Hello,

We run a group of limb-fitting clinics and need a left above-knee prosthesis with a microprocessor-controlled knee, complete from thigh socket to foot. It is for active people who walk all day, sit, kneel and go down slopes. We expect to fit 1,500 a year.

Wearers weigh up to 150 kg. The knee must resist bending with 200 N m from straight to 45 degrees, swing freely when the wearer walks on, and bend to at least 120 degrees. If its power or electronics fail in mid-step it must not collapse, and the wearer must still be able to straighten it. The structure has to pass the 3 million cycles of ISO 10328.

Our reference wearer's knee centre is 590 mm above the floor, with a size 26 foot. Our technicians must be able to shorten the shin by 90 mm, and tilt both socket and foot by 6 degrees any way. The leg goes under trousers, so at no level may the shin be wider or deeper than 115 mm. We want the whole leg to weigh 3.9 kg.

It should run 120 hours on a charge and bear rain and sweat; it needn't be submerged. The wearer takes it off by pressing with one finger, 15 N at most.

It must accept our stock of modular fittings: 34 mm tube, the standard four-sided pyramid and its receiver with M8 set screws, the four-hole M6 socket pattern on a 36 mm square, and liners with an M10 thread.

We are aiming at a build cost of 4,000 euros. How and where you make it is up to you.

Regards,
Head of Prosthetics Purchasing

The designer's answer:

**Design decisions**

1. **What 150 kg does to a leg.** The weight is 150 × 9.81 = 1,470 N. Acting 100 mm from a joint, it gives about 150 N m, which I take as the load of every stride. The brief's 200 N m is the knee's peak.

2. **The hip swings the knee; oil resists it.** A motor giving 150 N m at 100°/s delivers 262 W. Four fifths of a 1,800 mAh, 3.7 V cell hold 5.3 Wh, which is 73 seconds of that. So the knee has no motor, only a damper with controlled valves. A rotary vane damper would fit round the axle, but its straight edges and corners are hard to seal at high pressure. A cylinder uses round, bought seals.

3. **Crank and bore.** The rod pin sits 24.9 mm from the knee axis and the lower pivot 175 mm below it. The stroke is 33 mm.
   - A 24 mm bore at 200 bar gives 452 mm² × 20 MPa = 9.0 kN. The lever is 22.8 mm at 45°, so the knee resists with 207 N m. A 22 mm bore would give 174.
   - The crank passes dead centre at 104°. Resistance falls to 143 N m at 70° and 64 at 90°; beyond dead centre the knee folds freely for sitting and kneeling.
   - A relief cartridge caps the lower chamber at 200 bar. A sprung accumulator takes the rod's volume: 78.5 mm² × 32.6 mm = 2.6 cm³. Its piston keeps at least 2 mm of travel in hand at each end, or 0.9 cm³, about what the oil gains or loses in 40 degrees.
   - The floor between lower chamber and accumulator is 5.9 mm thick. At 4.9 mm it would be near its estimated fatigue limit; the thicker floor has (4.9/5.9)² = 69% of that bending stress.
   - The rod's shoulders on piston and eye are narrow: 9,000 N / 18.7 mm² = 481 MPa. That is near the yield of 7075 aluminium, so rod, piston and eye are of quenched and tempered 42CrMo4 steel, which yields at 750 MPa or more. It costs about 45 g.

4. **Two valves behind the cylinder.** Beside it they would widen the shin. Each hardened 5 mm spool turns 80° between stops in a bronze sleeve. Round holes meter the swing, tapering slits the stance. Opposed ports cancel the oil's side push, so a 12 mm gear motor rated at 15 N mm mainly has friction to overcome; this is to be measured. At 1,200°/s full travel takes 0.07 s. A poppet check valve bypasses each throttle.

5. **When the supply dies.** A 0.22 F capacitor on the damper gives ½ × 0.22 × (3.7² − 2.6²) = 0.76 J. Two motors at 3 V and 0.4 A for 0.07 s need 0.17 J. They set the flexion valve to a small stance slit and open the extension valve. But the capacitor's 1 ohm takes 0.8 V while both run, which leaves 2.9 V at first, and less from a low cell. Whether they must run in turn is to be worked out.

6. **Stops that take a kneeling wearer.** At full extension the head's nose lands on two polyurethane bumpers. At 135° a polyurethane stop touches first, then two steel horns land flat under the same ledge. There 147 N m over 23.7 mm is 6.2 kN.

7. **One cast frame.** A carbon shell would be lighter, but hand lay-up for 1,500 a year works against the price aim. An A356 investment casting, with shin walls of about 3.4 mm or more and T6 treatment, brings cheeks, ledge, pivot bosses and tube socket in one piece. The head turns on a 12 mm axle in two sealed needle bearings. At the relief pressure the rod's push puts up to 9.0/2 = 4.5 kN on each. Side bending adds to that, so the supplier must confirm the bearings.

8. **Pyramids in steel.** The pyramid's root is 12.5 mm square: 150,000 / (12.5³/6) = 461 MPa. That leaves 7075 aluminium almost nothing. Titanium would carry it at little over half the weight of steel, but the price decides for stainless 420 at 40 HRC. Knee head and foot adapter are cored castings to win back mass. Each joint tilts 7°.

9. **A tube to cut and a neck to measure.** The 34 mm tube stands 73 mm deep in the frame, held by a slit neck and clamp, and carries a scale for cutting.
   - Below it the sensor receiver has a 27 × 22 mm neck with strain gauges, at 139 MPa under 150 N m.
   - Its 30.08 mm ground land is pressed into the tube's 30 H7 bore. A stride swings the contact pressure by 12M/(πDL²) = 6.5 MPa over 54 mm; I estimate a fit pressure of at least 10.

10. **Holding the thigh.** An oval polypropylene socket keeps the leg from turning. The liner's pin has six saw teeth 3.5 mm apart, which push a sprung slide aside. A sideways button withdraws the slide by 6 mm.

11. **Foot and skin.** A bought carbon leaf set, size 26 for 150 kg, sits in a polyurethane foot shell. A slit TPU protector wraps the shin, so it comes off for service.

12. **Power and leads.** One lithium-ion cell lies in the front of the frame and charges through a coil at the calf. The main board stands above it, the valve board rides on the damper, and a third board lies in the receiver. A four-wire loop reaches the rocking damper near its lower pivot. The tube's lead has a plug pair inside the tube. No wire runs outside.

**How the pieces are made**

- **Investment castings** (frame, knee head, foot adapter): windows and cores keep sections even; bores, bearing faces, threads and pyramids are machined.
- **Turned** (liner, gland, piston, rod, spools, sleeves, pins, adapters, tube): diameters step from one end where possible. Axle, rod and pivot pins, piston rod, spools and sleeves are ground.
- **Milled aluminium** (damper body from extrusion, yoke, lock housing, socket plate, clamp, finned cover): pockets have cutter radii.
- **Milled steel** (rod eye): cut from tempered bar, with a zinc flake coat outside its bores.
- **Moulded** (protector, foot shell, covers, rear panel, charging cap, flexion stop, cover gasket): even walls, and slides where a form would lock.
- **Socket:** hot sheet drawn over a form of the thigh.
- **Die-cut:** pads, foam seals, bumpers.
- **Bought:** leaves, liner, bearings, bushes, seals, gear motors, relief cartridge, cell, coil, magnets and sensors.
- **Coiled** (springs): the accumulator and extension springs are shot-peened, as they work at every stride.

**Assembly and service**

1. Build the damper: check valves, relief valve, liner, spring, piston with rod, gland, eye; then accumulator and yoke; then valves and motors.
2. Draw the accumulator piston back with a service screw, fill under vacuum, close, and remove the screw. Fit the valve board and cover.
3. Gauge and wire the receiver and press on the tube.
4. Fit bumpers, knee cover, angle sensor, main board and battery to the frame, the cover before the board, as its screws go in from behind; plug in and clamp the tube.
5. Pin the damper to the head, slide both into the frame from behind, and fit axle and lower pivot pin.
6. Close the rear panel, wrap on the protector, and add axle caps, foot, adapters, lock and socket.

For service, the axle caps come off, the protector peels away by its slit, and the rear panel has four screws.

**Check against the brief**

- **200 N m to 45°:** 207 by calculation at the weakest angle, with the relief valve at exactly 200 bar. The 3% margin depends on the relief valve's setting: it mustn't open below 194 bar, which its supplier must confirm.
- **Free swing:** to be tested.
- **Bend of 120°:** met, 135°. With both upper joints tilted fully back, the socket's cup meets the calf at about 129°.
- **Tilt of 6°:** met, 7°.
- **Knee height 590 mm:** met. **Shortening by 90 mm:** the geometry allows 106; packing the leads in the shortest tube is to be tried.
- **Shin within 115 mm:** met, at most 103.
- **Modular fittings:** met at the interfaces. A stock 34 mm tube fits the frame, but has no load gauges.
- **Size 26 foot:** the leaves are size 26; the shell is 265 mm long, so shoes are to be tried.
- **3.9 kg:** missed. I estimate 4.5 kg, the price of a cast frame and steel fittings. Titanium for the knee head, double adapter and foot adapter would win back part of the 0.6 kg but cost more: do you want it, or is a heavier leg acceptable?
- **120 hours:** 1,440 mAh / 244 mAh a day = 142 hours by estimate; to be tested.
- **Power failure; rain and sweat:** provided for, to be tested; power failure only once the capacitor's voltage under load is settled.
- **Electronics failure:** not yet provided for; a valve board that dies in mid-swing leaves the flexion valve open. A separate circuit with its own motor drivers and spool sensors must then cut that board off and set both valves from the capacitor.
- **Release under 15 N:** the spring gives about 7 N; friction is to be tested.
- **150 kg and ISO 10328:** to be tested. My sums use 150 N m; first they must be redone for 3 million cycles with the standard's own forces and offsets for 150 kg, notches included. The weak spots are the frame's ledge corners, with little margin in kneeling; fretting in the tube's press fit; and the damper's upper chamber, which has no relief valve. The ledge must be deeper at its corners. That adds weight, and the shape is to be worked out, as the knee head passes 2.5 mm from the cheeks there. The upper chamber must get its own relief cartridge, whose place and oil ways in the damper body are to be worked out.
- **4,000 euros:** not costed, which must be done before release. The cast aluminium frame, steel instead of titanium, and bought leaves and motors serve it.

I haven't yet built these changes into the model that follows. All but the titanium hold up its release.

design.py (build123d, millimetres) builds the pieces and their assembly, and ends with product, the parts list, where each made piece names the folder of its shop programs. Its other words: bodies: what moves as one, the first standing still; joins: how the copies of a body hold; joints: a tree, each at 0 in the pose drawn; after: joints that move first; holds_by: the pair that keeps a setting, or hand, or load; lifted: off the floor for this move; stops: copies that meet at the end of a range; loops: pins that close a linkage; springs: their two ends; order: each copy with the way it comes from, and how far; show: about six seconds of the product at work; stands: false if it is held, hung or bolted down; comes_out: pulls right out; bends: pressed aside as the other moves; carries: the load of its use; yearly: how many are made in a year; spec: the ratings, loads, sizes and flows of such a product; drives: what moves each axis; balances: it walks, flies, swims or balances; harnesses: wires and cables with their ends, holds and runs, cut to length; tolerances: datums, sizes and fits that matter, by piece. Part 1 of 4:

FILE: design.py
"""Left above-knee prosthesis with a microprocessor-controlled hydraulic knee. +y is forward, +x toward the other leg."""

import functools
import math
from collections import namedtuple

from build123d import *


Arc = namedtuple("Arc", "u v radius")  # in an outline: an arc up to this point; a plain point may carry a chamfer (+) or a radius (-)
Drill = namedtuple("Drill", "at along d depth tap pitch tap_depth kind sink", defaults=(0, 0, 0, "drill", 0))  # kind: drill, flat, ream or bore; sink: a countersink's diameter
PITCH = {2: 0.4, 2.5: 0.45, 3: 0.5, 4: 0.7, 5: 0.8, 6: 1, 8: 1.25, 10: 1.5}
UP, DOWN, AHEAD, BACK, RIGHT, LEFT = (0, 0, 1), (0, 0, -1), (0, 1, 0), (0, -1, 0), (1, 0, 0), (-1, 0, 0)
SIDES = (1, -1)
LOW, HIGH = (Align.CENTER, Align.CENTER, Align.MIN), (Align.CENTER, Align.CENTER, Align.MAX)


def sin(angle):
    return math.sin(math.radians(angle))


def cos(angle):
    return math.cos(math.radians(angle))


def tan(angle):
    return math.tan(math.radians(angle))


def tapped(at, along, size, depth, pitch=None, kind="drill"):
    """A tapped hole, drilled two pitches deeper than its thread."""
    pitch = pitch or PITCH[size]
    return Drill(tuple(at), tuple(along), round(size - pitch + 0.001, 2 if size < 3 else 1), depth + 2 * pitch, size, pitch, depth, kind)


def cross_holes(z, length, d, *ways):
    """Holes right through the z axis."""
    return [Drill((-way[0] * length / 2, -way[1] * length / 2, z), way, d, length) for way in ways]


# Axes
KNEE_Z, FLEXION = 590, 135
ANKLE_Z, TOE_OUT = 165, 7  # centre of the foot's dome
ADAPTER_Z = 21.5  # centre of the double adapter's dome, over the knee axis
ALIGN = 7  # tilt of each alignment joint
CRANK_Y, CRANK_Z = -24, 6.5  # rod pin, from the knee axis
PIVOT_Y, PIVOT_Z = -3, -175  # lower damper pivot, from the knee axis
DAMPER_L = math.hypot(CRANK_Y - PIVOT_Y, CRANK_Z - PIVOT_Z)
DAMPER_LEAN = math.degrees(math.atan2(PIVOT_Y - CRANK_Y, CRANK_Z - PIVOT_Z))
PAD_CORNER = 1.5
RUN = 0.03  # a running shaft is this much under its bore

# Modular prosthetic pyramid and receiver with four M8 set screws; heights from the dome's centre
DOME_R, DOME_FOOT, DOME_LAND = 25, 15.5, 22
PYRAMID_W, PYRAMID_D, PYRAMID_BROW, PYRAMID_TOP, PYRAMID_ROOT, FLANK = 17.5, 21, 32, 33, 1.2, 14
PYRAMID_NECK = PYRAMID_W - 2 * (PYRAMID_BROW - DOME_LAND) * tan(FLANK)
CAVITY_D, CAVITY_TOP, SEAT_D, RIM_D = 29, 36, 34, 37
RIM_Z, SEAT_Z = (math.sqrt(DOME_R ** 2 - d * d / 4) for d in (SEAT_D, CAVITY_D))
FOOT_D, LAND_D = (2 * math.sqrt(DOME_R ** 2 - z * z) for z in (DOME_FOOT, DOME_LAND))
DOME = [(FOOT_D, DOME_FOOT), Arc(LAND_D, DOME_LAND, -DOME_R), (PYRAMID_D, DOME_LAND), (PYRAMID_D, PYRAMID_TOP), (0, PYRAMID_TOP)]
RECEIVER_SEAT = [(CAVITY_D, CAVITY_TOP), (CAVITY_D, SEAT_Z), Arc(SEAT_D, RIM_Z, DOME_R), (RIM_D, RIM_Z)]
SET_TIP_Z = 28  # the screws stand square to the flanks, bear with their whole tips and draw the pyramid onto its dome
SET_PLACES = [Rot(0, 0, turn) * Pos(PYRAMID_W / 2 - (PYRAMID_BROW - SET_TIP_Z) * tan(FLANK), 0, SET_TIP_Z) * Rot(0, 90 + FLANK, 0) for turn in (0, 90, 180, 270)]
SET_HOLES = [tapped((place * Pos(0, 0, 16)).position, -Plane(place).z_dir, 8, 15) for place in SET_PLACES]

# Upper adapters, lock and socket; heights from the knee axis
COLLAR_D = 48
BARREL_D, BARREL_FLATS, BARREL_Z, BARREL_TOP = 46, 41, 50, 60
ADAPTER_THREAD, ADAPTER_PITCH, ADAPTER_BORE, ADAPTER_TOP = 36, 1.5, 28, 120  # M36 x 1.5 socket connector
THREAD_DEPTH, THREAD_ROOT = 0.85, 0.3
PLATE_W, PLATE_R, PLATE_Z, PLATE_T = 50, 7, 110, 11
FOUR_HOLES = [(18 * a, 18 * b) for a in SIDES for b in SIDES]  # four-hole socket pattern, M6 on a 36 mm square
PINCH_RING_D, PINCH_H, PINCH_Y, PINCH_X, PINCH_SLIT, PINCH_ROOT = 40.5, 9, -25.6, (-11, 9), 1, -8
PINCH_Z, PINCH_D = -(PINCH_H + PINCH_SLIT) / 2, PINCH_H - PINCH_SLIT
PLATE_HOLES = [tapped((0, 0, PLATE_T), DOWN, ADAPTER_THREAD, PLATE_T + PINCH_H + 3, ADAPTER_PITCH, "flat"), *(Drill((x, y, 0), UP, 6.6, PLATE_T + 0.5) for x, y in FOUR_HOLES)]
PINCH_HOLES = [Drill((PINCH_X[1], PINCH_Y, PINCH_Z), LEFT, 5.3, PINCH_X[1]), tapped((PINCH_X[0], PINCH_Y, PINCH_Z), RIGHT, 5, 12.5)]
LOCK_W, LOCK_R, LOCK_T, LOCK_Z = 52, 8, 15, PLATE_Z + PLATE_T
LATCH_D, LATCH_TRAVEL, LATCH_HEAD, LATCH_TAIL, LATCH_FLOOR, LATCH_STUD = 8, 6, 20, -9, -23, 6.5
LOCK_PIN_D, LOCK_PIN_ROOT, LOCK_NOSE, TEETH, TOOTH_PITCH, TOOTH_ROOT, TOOTH_CREST = 9.8, 7.6, 6, 6, 3.5, 0.7, 0.4
SLIDE_W, SLIDE_T, SLIDE_R, SLIDE_PLAY, CATCH_D, CATCH_LAND, RAMP = 19, 6, 2.5, 0.1, 10.4, 0.5, 30
SLIDE_Z, CATCH_X = (LOCK_T - SLIDE_T) / 2, (CATCH_D - LOCK_PIN_ROOT - SLIDE_PLAY) / 2
SLIDE_TAP = tapped((LATCH_HEAD, 0, SLIDE_T / 2), LEFT, 4, 10.5)
FUNNEL_D, FUNNEL_Z = 32, SLIDE_Z + SLIDE_T + SLIDE_PLAY
GUIDE_X, GUIDE_D, BUTTON_X, BUTTON_D = (LATCH_HEAD + 0.2, 42.5), 13, (53.5, 71.5), 12
DRAIN_W, DRAIN_H, FLUSH_X, FLUSH_Z, FLUSH_DEPTH = 13, 2, 12, 10, 2.5
LOCK_POCKET, LOCK_POCKET_DEPTH = [(12, 11.5, -3.5), (12, 23.5, -3.5)], 8.5  # from below
LOCK_HOLES = [Drill((0, 0, LOCK_T), DOWN, 10, LOCK_T + 0.5), *(Drill((x, y, LOCK_T), DOWN, 6.6, LOCK_T + 0.5) for x, y in FOUR_HOLES)]
LATCH_MOUTH = (LOCK_W / 2, 0, LOCK_T / 2)
LATCH_HOLES = [Drill(LATCH_MOUTH, LEFT, 11, 10, 12, 1, 8.2, "flat"), Drill(LATCH_MOUTH, LEFT, 5.8, LOCK_W / 2 - LATCH_FLOOR, kind="flat")]
FLUSH_HOLES = [*(Drill((s * FLUSH_X, -LOCK_W / 2, FLUSH_Z), AHEAD, 7, FLUSH_DEPTH, kind="flat") for s in SIDES), tapped((-FLUSH_X, FLUSH_DEPTH - LOCK_W / 2, FLUSH_Z), AHEAD, 3, 7)]
CUP_Z, CUP_T, CUP_H, CUP_PLAY, PIN_WAY = LOCK_Z + LOCK_T, 5, 12, 0.2, 16  # the socket's conical end is clamped between cup and anchor ring
SOCKET_Z, SOCKET_WALL, SLEEVE_WALL, ANCHOR_T, SOCKET_R, SOCKET_CONE, CONE_H = CUP_Z + CUP_T, 4, 5, 10, 33, 35, 14
LINER_FLOOR = SOCKET_WALL + ANCHOR_T
CATCHES = [LOCK_Z + SLIDE_Z - SLIDE_PLAY - SOCKET_Z - LINER_FLOOR - k * TOOTH_PITCH for k in range(TEETH - 2, -2, -1)]
SOCKET_ROWS = [(CONE_H, *[SOCKET_R + CONE_H * tan(SOCKET_CONE)] * 2), (40, 52, 57), (85, 57, 67), (140, 62, 75), (200, 67, 82)]  # height, half width and half depth
BRIM_Z, BRIM_TILT, BRIM_R, FLARE_Z, FLARE_R, LINER_CUFF = 150, 20, 1.6, 134, 28, 15  # the brim is flared and rounded, and the liner reaches past it
BRIM = Plane((0, 0, BRIM_Z), x_dir=AHEAD, z_dir=(sin(BRIM_TILT), 0, cos(BRIM_TILT)))  # high on the outer side, low at the groin
OVAL_Z, THIGH_LEVELS = 32, (CONE_H, 19, 25, 32, 41, 52, 65, 79, 93, 105, 115, 123, 129, FLARE_Z)  # heights of its sections, which tilt more and more toward the brim
SOCKET_HOLES = [Drill((x, y, 0), UP, d, SOCKET_WALL + 1, kind="flat") for x, y, d in ((0, 0, PIN_WAY), *((*spot, 6.6) for spot in FOUR_HOLES))]
LIGHTENING, LIGHTENING_D = [(22 * cos(a), 22 * sin(a)) for a in range(0, 360, 90)], 16  # between the screws
CUP_HOLES = [Drill((x, y, -CUP_T), UP, d, CUP_T + 0.5) for spots, d in ((FOUR_HOLES, 6.6), (LIGHTENING, LIGHTENING_D)) for x, y in spots]
ANCHOR_POCKETS = [Drill((x, y, 0), UP, LIGHTENING_D, ANCHOR_T - 2.5, kind="flat") for x, y in LIGHTENING]
ANCHOR_HOLES = [tapped((x, y, ANCHOR_T), DOWN, 6, ANCHOR_T + 2) for x, y in FOUR_HOLES]

# Knee head and axle
HEAD_W, HUB_D, HUB_W, NOSE_Y, NOSE_Z, LUG_Y, LUG_Z, LUG_FACET = 43, 24, 47.9, 34, 8.5, -33.5, -5.5, 4
HORN_R, STOP_FRONT = 26.5, -20  # two horns of the head end flexion, flat under the frame's ledge
WAIST_W, WAIST_R, WAIST_Y, WAIST_Z, CAST_R = 15, 10.5, 18, 12, 0.8  # the head is cored out between its bearings
HEAD_POCKET, HEAD_POCKET_DEPTH = [(-17.5, 13, -1.5), (-5, 13, -1), (-12.6, 4.5, -8), (-12.6, -7.5, -1.5), (-17.5, -7.5, -1.5)], 3.5  # in each side; the web behind it feeds the lug as the casting freezes
FORK_W, FORK_R, FORK_FLOOR = 21, 31.5, -13
NEEDLE_BORE, NEEDLE_D = 12, 18  # HK1216-2RS
PIN_D, BUSH_D = 8, 10  # rod pin in a wrapped bush
PIN_L, PIN_CHAMFER, PIN_CLIP_X, PIN_GROOVE, PIN_GROOVE_W = 39.4, 0.3, 19.8, 8.4, 0.9  # the pin lies between two circlips DIN 472 8 x 0.8
STOP_X, STOP_Z, STOP_SEAT, STOP_BACK, STOP_BRIDGE_Z = 16, -12, -22.2, -25, -11.7
STOP_LIP_R, STOP_PROUD, STOP_NOTCH_W, STOP_NOTCH_Y = 29.5, 0.5, 11.4, -14.3  # the stop's lip meets the ledge just before the horns do
HEAD_BORES = [Drill((HUB_W / 2, 0, 0), LEFT, NEEDLE_D - 0.02, HUB_W + 1.5, kind="bore"), Drill((HEAD_W / 2, CRANK_Y, CRANK_Z), LEFT, PIN_D, HEAD_W + 1)]
HEAD_TAPS = [tapped((s * STOP_X, STOP_FRONT, STOP_Z), AHEAD, 3, 9) for s in SIDES]
PYRAMID_HOLE = Drill((0, 0, PYRAMID_TOP), DOWN, 5, 6)
CHEEK_CAST, CHEEK_IN, CHEEK_OUT, CHEEK_R, CHEEK_MILLED = 24, 24.5, 31.5, 17.8, 14
AXLE_L, CAP_D, CAP_T, CAP_X = 70, 26, 8.2, CHEEK_OUT + 0.3  # the caps seat on the axle and leave the cheeks unsqueezed
AXLE_HOLES = [Drill((0, 0, s * AXLE_L / 2), (0, 0, -s), 5, AXLE_L / 2 + 1, 6, 1, 13) for s in SIDES]
ANGLE_RING_D, ANGLE_RING_T, HALL = 32, 2, (2, 20, 4)
HALL_Y, HALL_Z, HALL_LEAD_Y, HALL_SEAT = 14, -19, 21, (15, -14.5)  # the sensor's tip lies under the magnet's rim, where the steel horn passes it at half travel
HUB_FLAT, ANGLE_POLE = -11, 45  # the flat clocks the magnet: marked face out, its north pole lies so far below ahead, and the field passes zero with the horn
LEDGE_Y, LEDGE_LOW, LEDGE_T, BUMPER, BUMPER_X = 21, -1.5, 6.5, (20, 13), 11
LEDGE_FILLET, LEDGE_ROOT = 2.4, 6  # the ledge runs into the cheeks with these radii, above and below it, and behind it
BEAM_Y, BEAM_Z, GUSSET_W = 30.5, -27, 8.6  # beam and gusset under the ledge

PIVOT_IN, PIVOT_OUT, PIVOT_BOSS = 28, 37, 22
PIVOT_D, PIVOT_HOLLOW, PIVOT_BUSH_D, PIVOT_L, CIRCLIP_GROOVE, CIRCLIP_SEAT = 10, 5, 12, 79, 9.6, 1.1  # grooves for DIN 471 10 x 1
FRAME_ROWS = [  # z; half width outside and inside; y where the side ends; half width and y of the front
    (-232, 24, 20.5, 9.5, 10, 24),
    (-184, 32.5, PIVOT_IN, 18, 18.5, 31.8),
    (-168, 34.5, PIVOT_IN, 19.5, 20.5, 33.8),
    (-154, 35.5, 31.9, 20.5, 20.8, 35.3),
    (-112, 38.4, 34.8, 23.5, 21.5, 39.8),
    (-45, 37, 32.5, 24.5, 21.5, 39.8),
    (-20, CHEEK_OUT, CHEEK_CAST, 28, 24, 39),
    (20, CHEEK_OUT, CHEEK_CAST, 28, 24, 36),
]
FRAME_WALL, FLOOR_Z, GUTTER_Z = 3.4, -196, -208
SIDE_WINDOW, SIDE_WINDOW_AT = (58, 25), (-9.5, -127)  # in each side wall, where the frame is deepest
COLLAR_AT, COLLAR_WAY = (-24, -27), [(23.5, 40), (26.8, 23)]  # a dish in each cheek for the leaning double adapter in deep flexion: y and z; x and width
RING_D, RING_Z, NECK_D = 42, -250, 38  # the tube's socket, and its slit neck under the clamp
PAD_Y, PAD_Z, PAD_TILT, PAD_D = -36.5, -195, 15, 45
PAD = Plane(origin=(0, PAD_Y, PAD_Z), x_dir=RIGHT, z_dir=(0, -cos(PAD_TILT), -sin(PAD_TILT)))  # floor of the charger's recess
PANEL_T, PANEL_DEPTH = 2.5, 5.3
PANEL = PAD.offset(-PANEL_DEPTH)
PANEL_OUTLINE = [(11, -38), (15, -39.5), (23.5, -39.5), (34, 14), (34, 42)]
PANEL_SCREWS = [(s * x, y) for x, y in ((30.8, 24), (19.5, -36)) for s in SIDES]
BOARD_W, BOARD_H, BOARD_T, BOARD_Y, BOARD_Z = 43, 80, 1.6, 34.2, -69
BOARD_SCREWS = [(s * x, y) for x, y in ((16, 35), (18.5, 6), (16, -35)) for s in SIDES]
LID_WALL, LID_H, LID_GAP, LID_GASKET_T, LID_FOOT = 1.1, 3.1, 0.7, 1, 4.4  # electronics cover; its feet set the squeeze of its gasket
LID_PLAN = [(12.3, -39, -2), (12.3, -32.2, -1), (21, -32.2, -2), (21, 3.1, -2), (15.6, 3.1, -2), (15.6, 8.9, -2), (21, 8.9, -2), (21, 32.2, -2), (12.3, 32.2, -1), (12.3, 39, -2)]
WELL, WELL_WALL, WELL_X, WELL_Y, WELL_SEAL = (9.7, 30.6, 10), 1.3, 16, -16.7, (9.3, 30.2, 3)  # a well round each row of sockets, shut by a slit seal of closed-cell foam
BEEPER, BEEPER_BOX, BEEPER_H, SOUND_HOLE = (-12.8, 22.5), 13, 4.3, 1.5
COVER_BOSSES, COVER_SCREW_Y = [(14 * s, -18) for s in SIDES], BEAM_Y + 1.4  # x and z, and y under the screws' heads
FRAME_BORE = Drill((CHEEK_OUT, 0, 0), LEFT, NEEDLE_BORE + 0.02, 2 * CHEEK_OUT + 1, kind="ream")
GATE_Y, GATE_Z, GATE_D = 30.5, -208, 14  # what is left of the casting's gate
PIVOT_BORE = Drill((PIVOT_OUT, PIVOT_Y, PIVOT_Z), LEFT, PIVOT_D, 2 * PIVOT_OUT + 1, kind="ream")
DRAINS = [Drill((s * CHEEK_OUT, -4, GUTTER_Z + 1.6), (-s, 0, 0), 3, 9) for s in SIDES]
FRAME_HOLES = [*DRAINS, *(tapped((x, BOARD_Y, BOARD_Z + z), AHEAD, 2.5, 7.5) for x, z in BOARD_SCREWS),
               *(tapped(PANEL.from_local_coords(p), -PANEL.z_dir, 2.5, 6.5) for p in PANEL_SCREWS),
               *(Drill((x, BEAM_Y, z), AHEAD, 3.2, 10) for x, z in COVER_BOSSES)]
CELL, CELL_Z, CELL_PAD = (34, 51.5, 10), -140, (35, 52.5, 1)
CLIP, CLIP_BORE = (7, 5, 3.4), 1.7
SIDE_PAD, SIDE_PAD_Y, SIDE_PAD_Z = (14, 40, 8), 10, -88
COIL_D, COIL_BORE, COIL_T, CORE_T, COIL_LEAD_Y, PAD_H, PAD_WALL = 35, 13, 1.6, 1, 18.6, 5.5, 1.6

# Protector and knee cover
SKIN_WALL, SKIN_TOP, SLIT = 2.4, 18, 3.5
SKIN_ROWS = [  # z; rear y and its crown; half width at the rear corner; half width and y of the widest line; half width and crown of the front; front y
    (-276, -30, 3, 19, 25, 7, 15, 4, 26),
    (-264, -33.5, 3, 22, 28, 8, 17, 4, 28.5),
    (-240, -39, 4, 26, 32, 9, 20, 4, 32),
    (-195, -48, 6, 35, 41.5, 11, 25, 4, 38),
    (-160, -54, 7, 40.5, 48, 12, 28, 4, 42),
    (-132, -58, 7, 43, 51, 12, 29, 4, 45),
    (-114, -55, 7, 43, 51, 12, 30, 4, 46),
    (-90, -44, 5, 42, 50, 13, 30, 4, 47),
    (-55, -24, 2, 41, 47, 16, 30, 4, 48),
    (-30, -18, 0.5, 40, 42.5, 20, 29, 4, 49),
    (-12, -18, 0.2, 40, 40.5, 22, 28, 4, 49),
]
WINDOW = [(25, -20), (27, -50), (30.5, -88), (28, -107), (16, -114)]
WINDOW_FRONT, CHEEK_LOW = 36.5, -17
RECESS, RECESS_BLEND = [(20, -32, 12), (27, 28, 20)], 2  # corners of its floor, with their easing; radius of its rim
COVER_SEAM = [(WINDOW[0][0], 30), (WINDOW[0][0], -8, -60), (18, -36, -30), (7, -49, -8)]  # seen from the front
SIDE_SEAM, SEAM_W, SEAM_DEPTH = [(41, 10), (-50, -127)], 0.8, 0.6  # moulded in, from the knee cover to the calf
KEY_HOLE = 6  # for the clamp screws' key
SEAM = 0.4
DIMPLE_R, DIMPLE_DEPTH, DIMPLE_RING = 40, 0.8, 18  # over each lower pivot

# Damper; heights from the lower pivot, along the rod
ROD_D, ROD_L, STUD_L, EYE_R, EYE_W, EYE_NECK = 10, 57, 8.5, 9, 19.8, 18
PISTON_H = 13
PISTON_Z = DAMPER_L - EYE_NECK - ROD_L - PISTON_H
BORE, JACKET, LINER_SEAT, JACKET_Z = 24, 28, 27, 45.5  # the liner's seat is narrower than the jacket, so that its seal passes the ports freely
BODY_R, BODY_W, BODY_BACK, BODY_Z, BODY_TOP, BODY_CONE = 17, 44, -19, 12, 126, 25
BLOCK_BACK, BLOCK_Z, BLOCK_TOP = -34, 22.5, 54  # valve block
LOBE_X, LOBE_Y, LOBE_R, LOBE_Z, LOBE_TOP = -24.5, -4.5, 6.5, 48, 96  # round rib on the outer side
FIN_Y, FIN_ROWS, FIN_LEAN, FIN_L, FIN_GAP, FIN_DEPTH = -15.5, range(36, 102, 13), 20, 74, 2.4, 3  # slanting grooves between the cooling fins on the inner side
FIN_GROOVES = [((FIN_Y, z), (FIN_Y + FIN_L * sin(FIN_LEAN), z + FIN_L * cos(FIN_LEAN))) for z in FIN_ROWS]
BODY_PLAN = [(BODY_W / 2, -30), (BODY_W / 2, 2, -4), (17.6, 7.8, -8), (0.6 * BODY_R, 0.8 * BODY_R), Arc(-0.6 * BODY_R, 0.8 * BODY_R, -BODY_R), (-17.6, 7.8),
             (-BODY_W / 2, LOBE_Y + LOBE_R, -4), (LOBE_X, LOBE_Y + LOBE_R), Arc(LOBE_X, LOBE_Y - LOBE_R, -LOBE_R), (-BODY_W / 2, LOBE_Y - LOBE_R, -1.5), (-BODY_W / 2, -30), (-18, BLOCK_BACK), (18, BLOCK_BACK)]
STORE_TOP, CHAMBER_Z, LINER_Z, LINER_TOP, GLAND_Z, GLAND_TOP = 31, 36.9, 41, 110.5, 112, 130  # the floor between the first two bends at every stride
CHAMBER_CORNER = 1.5  # radius round the lower chamber's floor, which the oil bends at every stride
STORE_Z, STORE_H, STORE_POCKET, SPRING_POCKET_D = 21, 8, 6, 17  # accumulator piston
CHARGE_BOSS, CHARGE_TAP = 7, tapped((0, 0, 0), UP, 3, 4.5)
VALVE_X, VALVE_Y, VALVE_TURN = 9.5, -24.5, 80
FLEX_PORT, EXTEND_PORT, GALLERY_Z, GALLERY_Y, PORT_D = 38.5, 48, 29.4, -25.3, 3
VALVE_D, VALVE_PRESS, VALVE_Z, VALVE_COLLAR, VALVE_TOP = 8, 0.02, 33, 10, 56  # the spools' sleeves
TAB_T, TAB_Y, TAB_CORNER = 0.8, 7.45, 1.2  # each sleeve's tab slides down the seat of the servo case as it is pressed in, and so clocks it
SPOOL_D, SPOOL_Z, SPOOL_STEM_Z, SPOOL_TOP = 5, 38.8, 47.3, 57.4
SPOOL_PLAY = 0.01  # only at the barrel, which lies within the sleeve's free waist; where the press fit closes the bore by 0.01, the stem has a running fit
METER_D, METER_ROWS = 1.5, (41.5, 44.5)  # opposed holes for the swing, shut at 35 degrees
TAIL_W, TAIL_DEPTH, TAIL_TURN = 0.4, 0.45, -math.degrees(math.asin(METER_D / SPOOL_D))  # tapering slits for stance, shut at 70 degrees
SAFE_TURN = 65  # stance, and the setting after a fault: 0.1 mm2 stays open, so that the knee yields slowly and can be straightened from past dead centre
DOG_D, DOG_X, DOG_SLOT, DOG_Z = 1.55, 4, 1.6, 55
DRIVER_Z, MAGNET_Z, MAGNET_T, MAGNET_BORE, MAGNET_FLAT = SPOOL_TOP + 0.1, 60.7, 2, 6, 2.5
MAGNET_TURN = -VALVE_TURN / 2  # the field at the Hall sensor passes zero at half travel
RELIEF_BAR, RELIEF_VALVE, RELIEF_TAP = 200, (9, 15), tapped((0, 0, STORE_TOP), UP, 6, 6.5, 0.75)  # cartridge between lower chamber and accumulator
RISER_Y = -26.2  # the way from the gallery up to both check valves
CHECK_FLOOR, CHECK_SEAT, CHECK_ROOM, CHECK_BORE, CHECK_THREAD, CHECK_PLUG_L = -15, -22, 6.4, 4, 8, 5
POPPET_LIFT, POPPET_SKIRT, POPPET_NECK, POPPET_POCKET, POPPET_BORE = 1.2, 3, 4.8, 2.4, 3.5
POPPET_L = CHECK_FLOOR - CHECK_SEAT - POPPET_LIFT  # from its skirt's end to the seat
PLUG, BIG_PLUG, EXPANDED = (4, 4), (5, 5.5), 0.025  # expander plugs
OIL_WAYS = [Drill((VALVE_X, BLOCK_BACK, FLEX_PORT), AHEAD, PORT_D, 30), Drill((-VALVE_X, BLOCK_BACK, EXTEND_PORT), AHEAD, PORT_D, 26),
            Drill((0, BLOCK_BACK, GALLERY_Z), AHEAD, PORT_D, 23), Drill((BODY_W / 2, GALLERY_Y, GALLERY_Z), LEFT, PORT_D, 30),
            Drill((0, RISER_Y, BLOCK_Z), UP, CHECK_BORE, EXTEND_PORT - BLOCK_Z)]
PLUG_SEATS = [way._replace(d=d, depth=depth, kind="ream") for way, (d, depth) in zip(OIL_WAYS, (PLUG, PLUG, PLUG, PLUG, BIG_PLUG))]
VALVE_BORES = [Drill((s * VALVE_X, VALVE_Y, BLOCK_TOP), DOWN, VALVE_D, 23, kind="ream", sink=VALVE_D + 0.8) for s in SIDES]
CHECK_BORES = [hole for mouth in ((0, BLOCK_BACK, FLEX_PORT), (0, BLOCK_BACK, EXTEND_PORT))
               for hole in (Drill(mouth, AHEAD, CHECK_THREAD - 1, CHECK_SEAT - BLOCK_BACK, CHECK_THREAD, 1, CHECK_PLUG_L + 1.5, "flat"),
                            Drill(mouth, AHEAD, CHECK_ROOM, CHECK_FLOOR - BLOCK_BACK, kind="flat"), Drill(mouth, AHEAD, CHECK_BORE, 22.5))]
SEAT_PORTS = cross_holes(CHECK_SEAT - RISER_Y, CHECK_THREAD, 2.2, LEFT, BACK)
POPPET_PORTS = cross_holes(POPPET_SKIRT + 1.1, CHECK_ROOM, 2, LEFT, BACK)
POPPET_HOLES = [Drill((0, 0, 0), UP, POPPET_BORE, POPPET_SKIRT + 2), Drill((0, 0, 0), UP, 5.1, POPPET_POCKET, kind="flat")]
PLUG_SOCKET = Drill((0, 0, CHECK_PLUG_L), DOWN, 3, 3, kind="flat")
FILL_AT = (-BODY_W / 2, -11, 103)
FILL_HOLE = Drill(FILL_AT, RIGHT, 3.3, 17, 4, 0.7, 8.5)
CASE_W, CASE_FRONT, CASE_BASE, CASE_BACK, CASE_TOP, MOTOR_Z = 39.6, -17, -18.8, -30.5, 94, 64.5
MOTOR_L, MOTOR_SHAFT, MOTOR_TAGS, MOTOR_SCREW_X = 27, 3, 4, 4.5  # N20 gear motor
SHELF_W, SHELF_T, RIB_W, RELIEF_D = 34, 1.5, 6.6, 3.4  # the motors stand on a shelf across the rib
SHELF_HOLES = [Drill((s * VALVE_X + x, VALVE_Y, MOTOR_Z - SHELF_T), UP, d, SHELF_T + 0.5, sink=sink) for s in SIDES for x, d, sink in ((0, 4.2, 0), (MOTOR_SCREW_X, 1.8, 3), (-MOTOR_SCREW_X, 1.8, 3))]
CASE_SCREWS, CASE_LIFT, CASE_SEAT_TOP = [(17.2 * s, 59) for s in SIDES], 4, 105  # lifted so far, the dogs leave the spools
RESERVE, RESERVE_X, RESERVE_Z, RESERVE_PADS = (12, 10, 5), 4, 99.6, (-VALVE_X, 81.6)  # capacitor that sets the valves when the supply fails
YOKE_W, YOKE_D, YOKE_Z, EAR_W, EAR_R, YOKE_POCKET = 55, 32, 5.6, 8, 9, 8
YOKE_WAIST = 17
YOKE_SCREWS = [(14.7 * a, 5.1 * b) for a in SIDES for b in SIDES]  # evenly round the rod's line, so that its pull doesn't prise the yoke
BODY_TAPS = [*(tapped((x, y, BODY_Z), UP, 4, 11.5) for x, y in YOKE_SCREWS), *(tapped((x, CASE_FRONT, z), AHEAD, 2.5, 5.5) for x, z in CASE_SCREWS)]
GLAND_THREAD = Drill((0, 0, BODY_TOP), DOWN, 29, 9.5, 30, 1, 7.8, "flat")
BODY_BORES = [Drill((0, 0, BODY_TOP), DOWN, LINER_SEAT, BODY_TOP - LINER_Z, kind="bore"),
              Drill((0, 0, BODY_TOP), DOWN, JACKET, BODY_TOP - JACKET_Z, kind="bore"), GLAND_THREAD, Drill((0, 0, BODY_Z), UP, BORE, STORE_TOP - BODY_Z, kind="bore")]
LEAD_IN, LEAD_ANGLE = 0.3, 15  # cones that the O-rings enter by
LEAD_INS = [((0, 0, BODY_TOP - GLAND_THREAD.depth), DOWN, JACKET), ((0, 0, JACKET_Z), DOWN, LINER_SEAT), ((0, 0, BODY_Z), UP, BORE)]
YOKE_HOLES = [Drill((0, 0, YOKE_POCKET), DOWN, 3.4, YOKE_POCKET - YOKE_Z + 0.5), Drill((YOKE_W / 2, 0, 0), LEFT, PIVOT_BUSH_D, YOKE_W + 0.5, kind="ream")]
YOKE_SINKS = [Drill((x, y, YOKE_Z), UP, 4.3, BODY_Z - YOKE_Z + 0.5, sink=9) for x, y in YOKE_SCREWS]
EYE_HOLES = [Drill((EYE_W / 2, 0, 0), LEFT, BUSH_D, EYE_W + 0.5, kind="ream"), Drill((0, 0, -EYE_NECK), UP, 7, STUD_L + 3.1, 8, 1, STUD_L + 1.5, "flat")]
GLAND_HOLES = [Drill((12.5 * cos(a), 12.5 * sin(a), GLAND_TOP), DOWN, 3, 2.5) for a in range(45, 360, 90)]
SEAL_D, SEAL_ROOM, SEAL_LAND_D, WIPER_D, WIPER_H, ROD_BUSH_D, ROD_BUSH_L = 18, 6, 10.2, 14, 3, 12, 8
ROD_BUSH_Z = GLAND_TOP - WIPER_H - ROD_BUSH_L
LINER_PORTS = [Drill((14 * cos(a), 14 * sin(a), LINER_TOP - 2.8), (-cos(a), -sin(a), 0), 2, 3) for a in range(0, 360, 60)]
SPOOL_HOLES = [Drill((0, 0, SPOOL_Z), UP, PORT_D, METER_ROWS[-1] + 1 - SPOOL_Z), Drill((0, 0, SPOOL_TOP), DOWN, MOTOR_SHAFT + 0.5, 3.2, kind="flat")]
METER_HOLES = [hole for z in METER_ROWS for hole in cross_holes(z, VALVE_D, METER_D, LEFT)]
DRIVER_TAP = Drill((0, -VALVE_COLLAR / 2, (DRIVER_Z + MAGNET_Z) / 2), AHEAD, 1.6, 5.4, 2, 0.4, 4.7)
Gland = namedtuple("Gland", "root cord width z")  # an O-ring's groove
GLAND_RING, LINER_RING, PISTON_RING = Gland(25.6, 1.5, 2, GLAND_Z + 1.3), Gland(25.4, 1, 1.3, LINER_Z + 1.6), Gland(16.6, 2.5, 3.15, 6.5)
STORE_RING, SPOOL_RING, VALVE_RING = Gland(21.5, 1.5, 2, 2.5), Gland(3.3, 1, 1.3, 51), Gland(6.4, 1, 1.3, 51)
BACKUP_T = 1  # back-up ring on the air side of the accumulator's O-ring
STORE_GROOVE = STORE_RING._replace(width=STORE_RING.width + BACKUP_T, z=STORE_RING.z - BACKUP_T)
VALVE_WAIST, SEAT_WAIST = Gland(6.6, 0, 12.5, FLEX_PORT - PORT_D / 2), Gland(5.6, 0, 4, CHECK_SEAT - RISER_Y - 2)  # the oil passes round these to their ports
SLIDE_RING_BORE = 20.9
BAND = Gland(21, 1.5, 4.15, 1.2)
HOOD_BACK, HOOD_KNEE, HOOD_TOP, HOOD_LIP, HOOD_FLAT, HOOD_SHOULDER, HOOD_FLANK = -39, 80, 114, -21, 14, 99, -30  # finned cover
HOOD_SLOPE = math.degrees(math.atan2(HOOD_LIP - HOOD_BACK, HOOD_TOP - HOOD_KNEE))
HOOD_FACE = Plane(origin=(0, HOOD_BACK, HOOD_KNEE), x_dir=RIGHT, z_dir=(0, -cos(HOOD_SLOPE), sin(HOOD_SLOPE)))
HOOD_POCKETS = [(-15.5, 15.5, 106, -22.4), (-19.6, 19.6, 99, -26), (-20.3, 20.3, 93.5, -29), (3.2, 18.6, 89.8, -31), (-18.6, -3.2, 89.8, -31),
                (-17.1, 17.1, 85.4, -33), (-15.4, 15.4, 82.4, -34.8), (-13.4, 13.4, 78.5, -37.3)]  # left, right, top and floor
GASKET_T, GASKET_GAP, SILL_Z = 1, 0.8, 52.1  # the cover's gasket, free and squeezed; its sill hangs behind the valve block
HOOD_FRONT, HOOD_LOW, HOOD_FLOOR = BODY_BACK - GASKET_GAP, BLOCK_TOP + GASKET_GAP, HOOD_POCKETS[-1][3]
HOOD_PLAN = [(HOOD_FLAT, HOOD_BACK), (BODY_W / 2, HOOD_FLANK), (BODY_W / 2, BODY_BACK)]
VALVE_SOCKET_X, GROMMET_W, GROMMET_Y, GROMMET_BORE = 9, 4.8, -35.7, 1.6  # a slit grommet in the sill for each lead
SEAL_WASHER = (3.2, 7, 0.5)
GROOVES, GROOVE_PITCH, GROOVE_W, GROOVE_DEPTH = 9, 3.3, 1.6, 1.5
HOOD_SCREWS, HOOD_SPOT = [(HOOD_BACK, 69), (-32, 90)], 7.5  # y under the head, and z
RIB_STEP, RIB_BACK = 85, -29
VALVE_BOARD, VALVE_BOARD_Z, VALVE_BOARD_SCREW = (33, 27, 1), 69.5, 59.5
HOOD_HOLES = [Drill((0, y, z), AHEAD, 3.4, 8) for y, z in HOOD_SCREWS]
CASE_HOLES = [*(Drill((x, CASE_BASE, z), AHEAD, 2.9, 2.5) for x, z in CASE_SCREWS), tapped((0, CASE_BACK, HOOD_SCREWS[0][1]), AHEAD, 3, 8.5),
              tapped((0, RIB_BACK, HOOD_SCREWS[1][1]), AHEAD, 3, 6), tapped((0, CASE_BACK, VALVE_BOARD_SCREW), AHEAD, 2, 5)]
Coil = namedtuple("Coil", "wire outer turns free fitted")
EXTENSION_SPRING = Coil(1.6, BORE - 2 * CHAMBER_CORNER, 9.5, 92, PISTON_Z - CHAMBER_Z)  # stands on the flat of the floor, clear of the ports
STORE_SPRING = Coil(1.8, 16.4, 3, 23.5, STORE_Z + STORE_POCKET - YOKE_POCKET)
CHECK_SPRING = Coil(0.35, 4.9, 3, 4.3, POPPET_LIFT + POPPET_POCKET)
LATCH_SPRING = Coil(0.5, 5.5, 8, 20, LATCH_TAIL - LATCH_FLOOR)

# Tube clamp (heights from the knee axis) and sensor tube (from the centre of the foot's dome)
TUBE_D, TUBE_BORE, TUBE_MOUTH, TUBE_Z, INSERTION = 34, 30, 30.6, 45.5, 73  # 34 mm modular prosthetic tube, cut to stand on the floor of its socket
NECK_Z, CLAMP_Z, CLAMP_D, CLAMP_EAR, CLAMP_BACK, CLAMP_SLIT, NECK_SLIT_TOP = -273, -270, 43, 9, -27, 3.2, -238
CLAMP_SCREWS = [(-22.6, CLAMP_Z + z) for z in (5.2, 14.8)]
CLAMP_BORE = Drill((0, 0, RING_Z), DOWN, NECK_D + 0.1, RING_Z - CLAMP_Z + 0.5, kind="bore")
CLAMP_HOLES = [hole for y, z in CLAMP_SCREWS for hole in (Drill((CLAMP_EAR + 6, y, z), LEFT, 9, 6, kind="flat"), Drill((CLAMP_EAR, y, z), LEFT, 5.5, CLAMP_EAR - 1), tapped((0, y, z), LEFT, 5, 12.5))]
TUBE_L = KNEE_Z + NECK_Z + INSERTION - ANKLE_Z - TUBE_Z
TICK_PITCH, TICK_W, TICK_DEPTHS = 5, 0.8, (0.12, 0.06)  # the scale that the tube is cut and set by, on its front
TICKS = [(z, TICK_DEPTHS[k % 2]) for k, z in enumerate(range(60, int(TUBE_L), TICK_PITCH))]
BUNG_D, BUNG_BORE, BUNG_Y = 10, 2.2, 7
TUBE_SOCKET, BUNG_HOLE = Drill((0, 0, NECK_Z), UP, TUBE_D + 0.02, INSERTION, kind="bore"), Drill((0, BUNG_Y, NECK_Z + INSERTION), UP, BUNG_D, 5)
SENSOR_D, SENSOR_HEAD, SENSOR_NECK_D, SENSOR_BORE, SENSOR_FLOOR, SENSOR_LAND, SENSOR_TOP, NECK_FILLET = 42, 42, 27, 22, 40, 60, 116, 1.5
LAND_BORE, LAND_PRESS, TUBE_SWELL = 27, 0.08, 0.05  # the ground land is pressed into the tube, which swells to size over it
TUBE_STOP_D, TUBE_STOP_L, TUBE_STOP_ANGLE = 28.6, 4, 30  # the land's conical nose leads it in, and seats on this shoulder in the tube
TUBE_RING = SENSOR_NECK_D + 2 * NECK_FILLET, TUBE_D + 0.4, TUBE_Z - SENSOR_HEAD
TUBE_BOARD_D, TUBE_BOARD_T, TUBE_BOARD_Z, TUBE_BOARD_PLAY, GAUGE_Z, GAUGE_W = 26, 1, 63.5, 0.4, 52, 8
NECK_HOLES = [Drill((s * SENSOR_NECK_D / 2, 0, GAUGE_Z), (-s, 0, 0), 5, 4, sink=6.2) for s in SIDES]  # for the gauges' leads, on the neutral axis of the ankle moment

# Foot. Its two leaves are a foot maker's carbon laminate set, ordered by foot size and the wearer's weight
SPRING_T, SPRING_W, SPRING_FRONT, SPRING_TOP, SPRING_UPRIGHT = 12.7, 35, -15, 174, 52.5
KINK, KINK_R, KINK_RUN, SWEEP, SWEEP_R = 10, 58, 13, 91, 58
FOREFOOT_W, TOE_SPLIT, SPLIT_FROM, SOLE = 56, 8, 40, 3.5
TAPER_FROM, TAPER = 62, 6.5  # the forefoot thins toward the toes at this angle
HEEL_T, HEEL_W, HEEL_LAP, HEEL_BEND, HEEL_R = 5.5, 48, (16.5, 62), 20, 56
HEEL_BOLTS = [(13 * s, 50) for s in SIDES]  # across and along the forefoot
FOOT_BOLTS = (161, 135)
FOOT_PLATE, FOOT_BLOCK_LOW = 40, -43
STEM_W, STEM_WEB, STEM_RIB, STEM_ROOF, STEM_BOSS = SPRING_W - 1, 3, 2.8, 12, (16, 15)  # the stem is a channel, open to the front, with a boss for each bolt
FOOT_TAPS = [tapped((0, SPRING_FRONT, z - ANKLE_Z), AHEAD, 10, STEM_BOSS[1] + 3.5) for z in FOOT_BOLTS]
FALL = 90 + KINK - SWEEP  # slope of the forefoot
SWEEP_Y = SPRING_FRONT - SPRING_T / 2 - KINK_R * (1 - cos(KINK)) - KINK_RUN * sin(KINK) + SWEEP_R * cos(KINK)
SWEEP_Z = SPRING_TOP - SPRING_UPRIGHT - KINK_R * sin(KINK) - KINK_RUN * cos(KINK) - SWEEP_R * sin(KINK)
FOREFOOT = Plane(origin=(0, SWEEP_Y, SWEEP_Z), x_dir=RIGHT, z_dir=(0, sin(FALL), cos(FALL))).offset(-SWEEP_R - SPRING_T / 2)  # underside of the main spring
FOREFOOT_L = (FOREFOOT.origin.Z - SOLE) / sin(FALL)
TOE_TOP = Plane(origin=FOREFOOT.from_local_coords((0, TAPER_FROM, SPRING_T)), x_dir=RIGHT, z_dir=(0, sin(FALL + TAPER), cos(FALL + TAPER)))
HEEL = Plane(origin=FOREFOOT.from_local_coords((0, HEEL_LAP[0], -HEEL_T / 2 - HEEL_R)), x_dir=RIGHT, z_dir=(0, sin(FALL - HEEL_BEND), cos(FALL - HEEL_BEND))).offset(HEEL_R - HEEL_T / 2)
HEEL_L = (HEEL.origin.Z - SOLE) / sin(HEEL_BEND - FALL)

SPRING_HOLES = [*(Drill((0, SPRING_FRONT - SPRING_T, z), AHEAD, 10.5, SPRING_T + 1) for z in FOOT_BOLTS),
                *(Drill(tuple(FOREFOOT.from_local_coords(p)), tuple(FOREFOOT.z_dir), 6.4, SPRING_T + 1) for p in HEEL_BOLTS)]
HEEL_HOLES = [Drill(tuple(FOREFOOT.from_local_coords((*p, -HEEL_T))), tuple(FOREFOOT.z_dir), 6.4, HEEL_T + 1) for p in HEEL_BOLTS]
SHELL_WALL, SHELL_RIM = 2.2, 4.8  # thin enough to be stripped from its last
HEEL_LIP, TOE_LIP, TOE_HOOD_W, LIP_T, SHELL_STRETCH = 10, 18, 34, 3.5, 0.3  # the shell is stretched over both ends of the leaves, which lie in pockets
SOLE_RIBS = [*((s * (HEEL_W / 2 + 1.7), -20, 3, 20, 10) for s in SIDES), (0, 140, TOE_SPLIT - 0.4, 24, 5.5)]  # beside the heel and in the toes' split: x, y, width, length, height
SHELL_ROWS = [  # z; heel y; front y and its x; inner and outer x at a fifth, a half and four fifths of the length
    (0, -46, 176, 10, 25, -25, 22, -31, 38, -41),
    (4, -53, 181, 10, 31, -31, 29, -37, 43, -47),
    (12, -57, 184, 10, 35, -35, 35, -39, 46, -50),
    (22, -57, 180, 10, 35, -35, 37, -38, 45, -47),
    (32, -55, 154, 9, 33, -34, 37, -37, 40, -38),
    (45, -53, 120, 6, 31, -32, 37, -37, 35, -32),
    (60, -50, 88, 3, 29, -29, 36, -36, 30, -28),
    (78, -48, 63, 1, 28, -28, 35, -36, 28, -27),
    (96, -48, 53, 0, 29, -29, 36, -37, 28, -27),
]
TOES = [(29, 208, 12), (8, 207, 9.5), (-9, 201, 9), (-25, 191, 8.5), (-39, 175, 8)]  # x, tip and radius
TOE_L, NAIL_SLOPE, NAIL_DEPTH = 55, 14, 0.13  # the nail's depth is a share of the toe's radius


# Shapes that many pieces share
def outline(points, across=1.0):
    """A face from corner points and arcs. With across = 0.5 the first numbers are diameters."""
    spots = [Vector(p[0] * across, p[1]) for p in points]
    corners = []
    for k, (point, spot) in enumerate(zip(points, spots)):
        size = 0 if isinstance(point, Arc) or len(point) < 3 else point[2]
        before, after = (spots[k - 1] - spot).normalized(), (spots[(k + 1) % len(spots)] - spot).normalized()
        back = size if size >= 0 else -size / tan(before.get_angle(after) / 2)
        corners.append((spot + before * back, spot + after * back, size, -before))
    edges = []
    for k, (point, (start, end, size, heading)) in enumerate(zip(points, corners)):
        last = corners[k - 1][1]
        if isinstance(point, Arc):
            chord = start - last
            rise = math.copysign(abs(point.radius) - math.sqrt(max(point.radius ** 2 - chord.length ** 2 / 4, 0)), point.radius)
            edges.append(Edge.make_three_point_arc(last, (last + start) / 2 + Vector(-chord.Y, chord.X).normalized() * rise, start))
        elif (start - last).length > 1e-6:
            edges.append(Edge.make_line(last, start))
        if size:
            edges.append(Edge.make_line(start, end) if size > 0 else Edge.make_tangent_arc(start, heading, end))
    face = Face(Wire(edges))
    return face if face.normal_at().Z > 0 else -face


def both(half):
    """A half outline, followed by its mirror image."""
    return [*half, *((-p[0], *p[1:]) for p in reversed(half))]


def turned(profile, mode=Mode.ADD):
    """Revolves a profile of diameters and heights about z."""
    revolve(Plane.XZ * outline(profile, 0.5), Axis.Z, mode=mode)


def across(points, width, mode=Mode.ADD):
    """Extrudes a side view (y, z) evenly to both sides."""
    extrude(Plane.YZ.offset(-width / 2) * outline(points), width, dir=RIGHT, mode=mode)


def upright(points, low, high, mode=Mode.ADD):
    """Extrudes a plan view between two heights."""
    extrude(Plane.XY.offset(low) * outline(points), high - low, dir=UP, mode=mode)


def forward(points, rear, front, mode=Mode.ADD):
    """Extrudes a rear view (x, z) between two depths."""
    extrude(Plane.XZ.offset(-rear) * outline(points), front - rear, dir=AHEAD, mode=mode)


def facing(at, way):
    return Plane(origin=at, z_dir=way).location


def boss(at, way, d, length, mode=Mode.ADD):
    with Locations(facing(at, way)):
        Cylinder(d / 2, length, align=LOW, mode=mode)


def drilled(holes):
    for hole in holes:
        if hole.kind == "ream":  # drilled a little smaller and deeper
            hole = hole._replace(tap=hole.d, tap_depth=hole.depth, d=hole.d - 0.2, depth=hole.depth + 1)
        point = 0 if hole.kind in ("flat", "bore") else hole.d / 2 / tan(59)
        mouth = [(hole.tap, 0), (hole.tap, hole.tap_depth), (hole.d, hole.tap_depth)] if hole.tap else [(hole.d, 0)]
        if hole.sink:
            mouth[:1] = [(hole.sink, 0), (mouth[0][0], (hole.sink - mouth[0][0]) / 2)]
        place = facing(hole.at, hole.along)
        revolve(place * (Plane.XZ * outline([(0, 0), *mouth, (hole.d, hole.depth), (0, hole.depth + point)], 0.5)), Axis(hole.at, hole.along), mode=Mode.SUBTRACT)


def groove(d, ring):
    return [(d, ring.z), (ring.root, ring.z), (ring.root, ring.z + ring.width), (d, ring.z + ring.width)]


def hexagon(flats, low, high, mode=Mode.ADD):
    upright([(flats / 2 / cos(30) * cos(a), flats / 2 / cos(30) * sin(a)) for a in range(0, 360, 60)], low, high, mode)


def blend(rows, at):
    """The row at a height between the given ones, on curves that never overshoot them."""
    steps = [b[0] - a[0] for a, b in zip(rows, rows[1:])]
    rates = [[(v - u) / h for u, v in zip(a, b)] for a, b, h in zip(rows, rows[1:], steps)]
    slopes = [rates[0], *([2 * p * q / (p + q) if p * q > 0 else 0 for p, q in zip(a, b)] for a, b in zip(rates, rates[1:])), rates[-1]]
    k = max(0, min(sum(r[0] <= at for r in rows) - 1, len(steps) - 1))
    t, h = (at - rows[k][0]) / steps[k], steps[k]
    return [(1 + 2 * t) * (1 - t) ** 2 * a + t * (1 - t) ** 2 * h * p + t * t * (3 - 2 * t) * b + t * t * (t - 1) * h * q for a, b, p, q in zip(rows[k], rows[k + 1], slopes[k], slopes[k + 1])]


def eased(corners, z):
    """A closed section at height z whose corners (x, y, easing) flow into their sides."""
    points = [Vector(x, y, z) for x, y, _ in corners]
    ends = [[p + (q - p).normalized() * min(corners[k][2], 0.47 * (q - p).length) for q in (points[k - 1], points[(k + 1) % len(points)])] for k, p in enumerate(points)]
    return Wire([edge for k, (p, (a, b)) in enumerate(zip(points, ends)) for edge in (Edge.make_bezier(a, p, b), Edge.make_line(b, ends[(k + 1) % len(ends)][0]))])


@functools.cache
def pyramid():
    """The standard four-sided pyramid on its dome."""
    side = both([(DOME_R, DOME_FOOT), (DOME_R, DOME_LAND), (PYRAMID_NECK / 2, DOME_LAND, -PYRAMID_ROOT), (PYRAMID_W / 2, PYRAMID_BROW), (PYRAMID_W / 2, PYRAMID_TOP)])
    with BuildPart() as part:
        turned([(0, DOME_FOOT), *DOME])
        across(side, 2 * DOME_R, Mode.INTERSECT)
        forward(side, -DOME_R, DOME_R, Mode.INTERSECT)
        drilled([PYRAMID_HOLE])
    return part.part


def cast_pyramid(stock, top):
    """Dome and pyramid as cast: a round post, through which the piece is poured and fed."""
    radius, land, post = DOME_R + stock, DOME_LAND + stock, PYRAMID_D + 2 * stock
    foot, brow = (2 * math.sqrt(radius ** 2 - z * z) for z in (DOME_FOOT, land))
    with BuildPart() as part:
        turned([(0, DOME_FOOT), (foot, DOME_FOOT), Arc(brow, land, -radius), (post, land), (post, top), (0, top)])
    return part.part


# Socket and lock
def cone_d(z, inset=0):
    """Across the socket's conical end at this height, so far inside its outer face."""
    return 2 * (SOCKET_R + z * tan(SOCKET_CONE) - inset / cos(SOCKET_CONE))


def thigh_halves(z, flared):
    flare = FLARE_R - math.sqrt(FLARE_R ** 2 - max(z - FLARE_Z, 0) ** 2) if flared else 0
    return [half + flare for half in blend(SOCKET_ROWS, z)[1:]]


def thigh_section(z, inset, flared=True):
    """An oval, which keeps the leg from turning on the thigh, so far inside the socket's outer face."""
    tilt, (width, depth) = BRIM_TILT * sin(90 * min(max((z - OVAL_Z) / (FLARE_Z - OVAL_Z), 0), 1)) ** 2, thigh_halves(z, flared)
    wider, deeper = [tan(SOCKET_CONE)] * 2 if z == CONE_H else [a - b for a, b in zip((width, depth), thigh_halves(z - 1, flared))]
    inner, outer = ((width - inset * math.hypot(wider, 1 - s * wider * tan(tilt))) / cos(tilt) for s in SIDES)
    plane = Plane((0, 0, z), x_dir=AHEAD, z_dir=(sin(tilt), 0, cos(tilt)))
    return plane * Pos(0, (outer - inner) / 2) * Wire([Edge.make_ellipse(depth - inset * math.hypot(1, deeper), (inner + outer) / 2)])


def thigh_form(inset, top, flared):
    return Solid.make_loft([thigh_section(z, inset, flared) for z in (*THIGH_LEVELS, *range(FLARE_Z + 4, top - 1, 4), top)])


def socket_form(inset):
    """The socket before its brim is trimmed, or the room that lies so far within it."""
    with BuildPart() as form:
        turned([(0, inset), (cone_d(inset, inset), inset, inset - SOCKET_WALL - 1), (cone_d(CONE_H, inset), CONE_H), (0, CONE_H)])
        add(thigh_form(inset, BRIM_Z + SOCKET_WALL, True))
    return form.part


def make_socket():
    with BuildPart() as socket:
        add(socket_form(0))
        add(socket_form(SOCKET_WALL), mode=Mode.SUBTRACT)
        split(bisect_by=BRIM, keep=Keep.BOTTOM)
        fillet(socket.faces().filter_by(GeomType.PLANE).sort_by(Axis.Z)[-1].edges(), BRIM_R)
        drilled(SOCKET_HOLES)
    return socket.part


def liner_form(inset):
    return thigh_form(inset, BRIM_Z + LINER_CUFF, False)


def make_locking_liner():
    with BuildPart() as liner:
        add(liner_form(SOCKET_WALL))
        add(liner_form(SOCKET_WALL + SLEEVE_WALL).split(Plane.XY.offset(LINER_FLOOR + 14)), mode=Mode.SUBTRACT)
        boss((0, 0, LINER_FLOOR), UP, 10, 12, Mode.SUBTRACT)
    return liner.part


def cup_blank():
    rim = cone_d(CUP_H, -1.2)
    with BuildPart() as cup:
        turned([(PIN_WAY, -CUP_T), (cone_d(0), -CUP_T), (rim, CUP_H - 3), (rim, CUP_H), (cone_d(CUP_H, -CUP_PLAY), CUP_H), (cone_d(0, -CUP_PLAY), 0), (PIN_WAY, 0)])
    return cup.part


def make_socket_cup():
    with BuildPart() as cup:
        add(cup_blank())
        drilled(CUP_HOLES)
    return cup.part


def anchor_blank():
    rim = cone_d(LINER_FLOOR - 3, SOCKET_WALL)
    with BuildPart() as ring:
        turned([(PIN_WAY, 0), (cone_d(SOCKET_WALL, SOCKET_WALL), 0, 0.5), (rim, ANCHOR_T - 3), (rim, ANCHOR_T, 0.5), (PIN_WAY, ANCHOR_T, 7)])
    return ring.part


def make_anchor_ring():
    with BuildPart() as ring:
        add(anchor_blank())
        drilled(ANCHOR_HOLES + ANCHOR_POCKETS)
    return ring.part


def make_lock_pin():
    """Its origin is on the liner's underside. Each tooth's ramp pushes the slide aside, and the slide drops onto its flat back."""
    teeth = [point for z in CATCHES for point in ((LOCK_PIN_D, z), (LOCK_PIN_ROOT, z), (LOCK_PIN_ROOT, z + TOOTH_ROOT), (LOCK_PIN_D, z + TOOTH_PITCH - TOOTH_CREST))]
    nose = CATCHES[0] - 1
    with BuildPart() as pin:
        turned([(0, nose - LOCK_NOSE), (5, nose - LOCK_NOSE, -1), (LOCK_PIN_D, nose), *teeth, (LOCK_PIN_D, -3), (15, -3, 0.5), (15, 0), (7.7, 0), (7.7, 3), (10, 3), (10, 11, 1), (0, 11)])
    return pin.part


def slide_plan(tail, play=0):
    return [(x, y * (SLIDE_W / 2 + play), -SLIDE_R) for x, y in ((tail, -1), (LATCH_HEAD, -1), (LATCH_HEAD, 1), (tail, 1))]


def slide_blank():
    """The window's rim is a ramp above and a flat catch below."""
    with BuildPart() as slide:
        upright(slide_plan(LATCH_TAIL), 0, SLIDE_T)
        for z, rise in ((0, 0), (CATCH_LAND, 0), (SLIDE_T, SLIDE_T - CATCH_LAND)):
            with BuildSketch(Plane.XY.offset(z)):
                with Locations(((CATCH_X + LATCH_TRAVEL) / 2, 0)):
                    SlotCenterToCenter(LATCH_TRAVEL - CATCH_X, CATCH_D + 2 * rise * tan(RAMP))
        loft(ruled=True, mode=Mode.SUBTRACT)
    return slide.part


def make_lock_slide():
    with BuildPart() as slide:
        add(slide_blank())
        drilled([SLIDE_TAP])
    return slide.part


def make_pin_guide():
    """Leads the pin in, and is the face that the slide runs on when the leg hangs."""
    with BuildPart() as guide:
        turned([(10, FUNNEL_Z), (FUNNEL_D - 0.2, FUNNEL_Z), (FUNNEL_D - 0.2, LOCK_T, 0.4), (10, LOCK_T, 3)])
    return guide.part


def housing_blank():
    with BuildPart() as housing:
        with BuildSketch():
            RectangleRounded(LOCK_W, LOCK_W, LOCK_R)
        extrude(amount=LOCK_T)
        boss((0, 0, FUNNEL_Z), UP, FUNNEL_D, LOCK_T, Mode.SUBTRACT)
        upright(slide_plan(LATCH_TAIL - LATCH_TRAVEL, SLIDE_PLAY), SLIDE_Z, LOCK_T, Mode.SUBTRACT)
        upright([(DRAIN_W / 2, -LOCK_W), (DRAIN_W / 2, 0), Arc(-DRAIN_W / 2, 0, -DRAIN_W / 2), (-DRAIN_W / 2, -LOCK_W)], 0, DRAIN_H, Mode.SUBTRACT)
        upright(both(LOCK_POCKET), 0, LOCK_POCKET_DEPTH, Mode.SUBTRACT)
    return housing.part


def make_lock_housing():
    with BuildPart() as housing:
        add(housing_blank())
        drilled(LOCK_HOLES + LATCH_HOLES + FLUSH_HOLES)
    return housing.part


def make_lock_plunger():
    d, neck, tip, relief = LATCH_D - 0.1, SLIDE_T - 0.3, LATCH_HEAD - LATCH_STUD, LATCH_HEAD - 1.6
    with BuildPart() as plunger:
        turned([(0, tip), (4, tip, 0.5), (4, relief), (3, relief), (3, LATCH_HEAD), (neck, LATCH_HEAD), (neck, LATCH_HEAD + 2.5), (d, LATCH_HEAD + 3.6),
                (d, BUTTON_X[0], 0.3), (3.8, BUTTON_X[0]), (3.8, BUTTON_X[0] + 2), (5, BUTTON_X[0] + 2), (5, BUTTON_X[0] + 10, 0.6), (0, BUTTON_X[0] + 10)])
    return plunger.part


def make_plunger_guide():
    start, end, shoulder = *GUIDE_X, LOCK_W / 2
    with BuildPart() as guide:
        turned([(LATCH_D, start), (12, start, 0.7), (12, shoulder - 1.6), (10.5, shoulder - 1.6), (10.5, shoulder), (GUIDE_D, shoulder), (GUIDE_D, end, 0.6), (LATCH_D, end)])
    return guide.part


BUTTON_TAP = tapped((0, 0, BUTTON_X[0]), UP, 5, 11.5)


def make_release_button():
    with BuildPart() as button:
        turned([(0, BUTTON_X[0]), (BUTTON_D, BUTTON_X[0], 0.6), (BUTTON_D, BUTTON_X[1], -2), (0, BUTTON_X[1])])
        drilled([BUTTON_TAP])
    return button.part


# Adapters
def make_socket_plate(slit=True):
    with BuildPart() as plate:
        Cylinder(PINCH_RING_D / 2, PINCH_H, align=HIGH)
        rear = PINCH_Y - PINCH_D / 2
        extrude(Plane.YZ.offset(PINCH_X[0]) * outline([(rear, 0), (rear, -PINCH_H, -PINCH_D / 2), (-15, -PINCH_H), (-15, 0)]), PINCH_X[1] - PINCH_X[0], dir=RIGHT)
        if slit:
            upright(both([(PLATE_W, -PLATE_W), (PLATE_W, PINCH_ROOT)]), -PINCH_SLIT, 0, Mode.SUBTRACT)
            upright(both([(PINCH_SLIT / 2, -PLATE_W), (PINCH_SLIT / 2, 0)]), -PINCH_H, 0, Mode.SUBTRACT)
        with BuildSketch():
            RectangleRounded(PLATE_W, PLATE_W, PLATE_R)
        extrude(amount=PLATE_T)
        drilled(PLATE_HOLES + PINCH_HOLES if slit else [])
    return plate.part


def length_adapter_blank():
    """Its origin is the centre of the dome that it sits on."""
    middle, neck, top = (z - ADAPTER_Z for z in (BARREL_Z, BARREL_TOP, ADAPTER_TOP))
    with BuildPart() as blank:
        turned([(ADAPTER_BORE, CAVITY_TOP), *RECEIVER_SEAT, Arc(BARREL_D, middle, -14), Arc(ADAPTER_THREAD + 1, neck, -14), (33.8, neck), (33.8, neck + 2.65),
                (ADAPTER_THREAD, neck + 2.65), (ADAPTER_THREAD, top, 1), (ADAPTER_BORE, top)])
    return blank.part


def thread_turn():
    """One turn of the groove of the adapter's thread."""
    root, crest = ADAPTER_THREAD / 2 - THREAD_DEPTH, ADAPTER_THREAD / 2 + 0.1
    mouth = THREAD_ROOT / 2 + (crest - root) * tan(30)
    with BuildPart() as turn:
        sweep(Plane.XZ * outline([(root, -THREAD_ROOT / 2), (crest, -mouth), (crest, mouth), (root, THREAD_ROOT / 2)]), Edge.make_helix(ADAPTER_PITCH, ADAPTER_PITCH, root), is_frenet=True)
    return turn.part
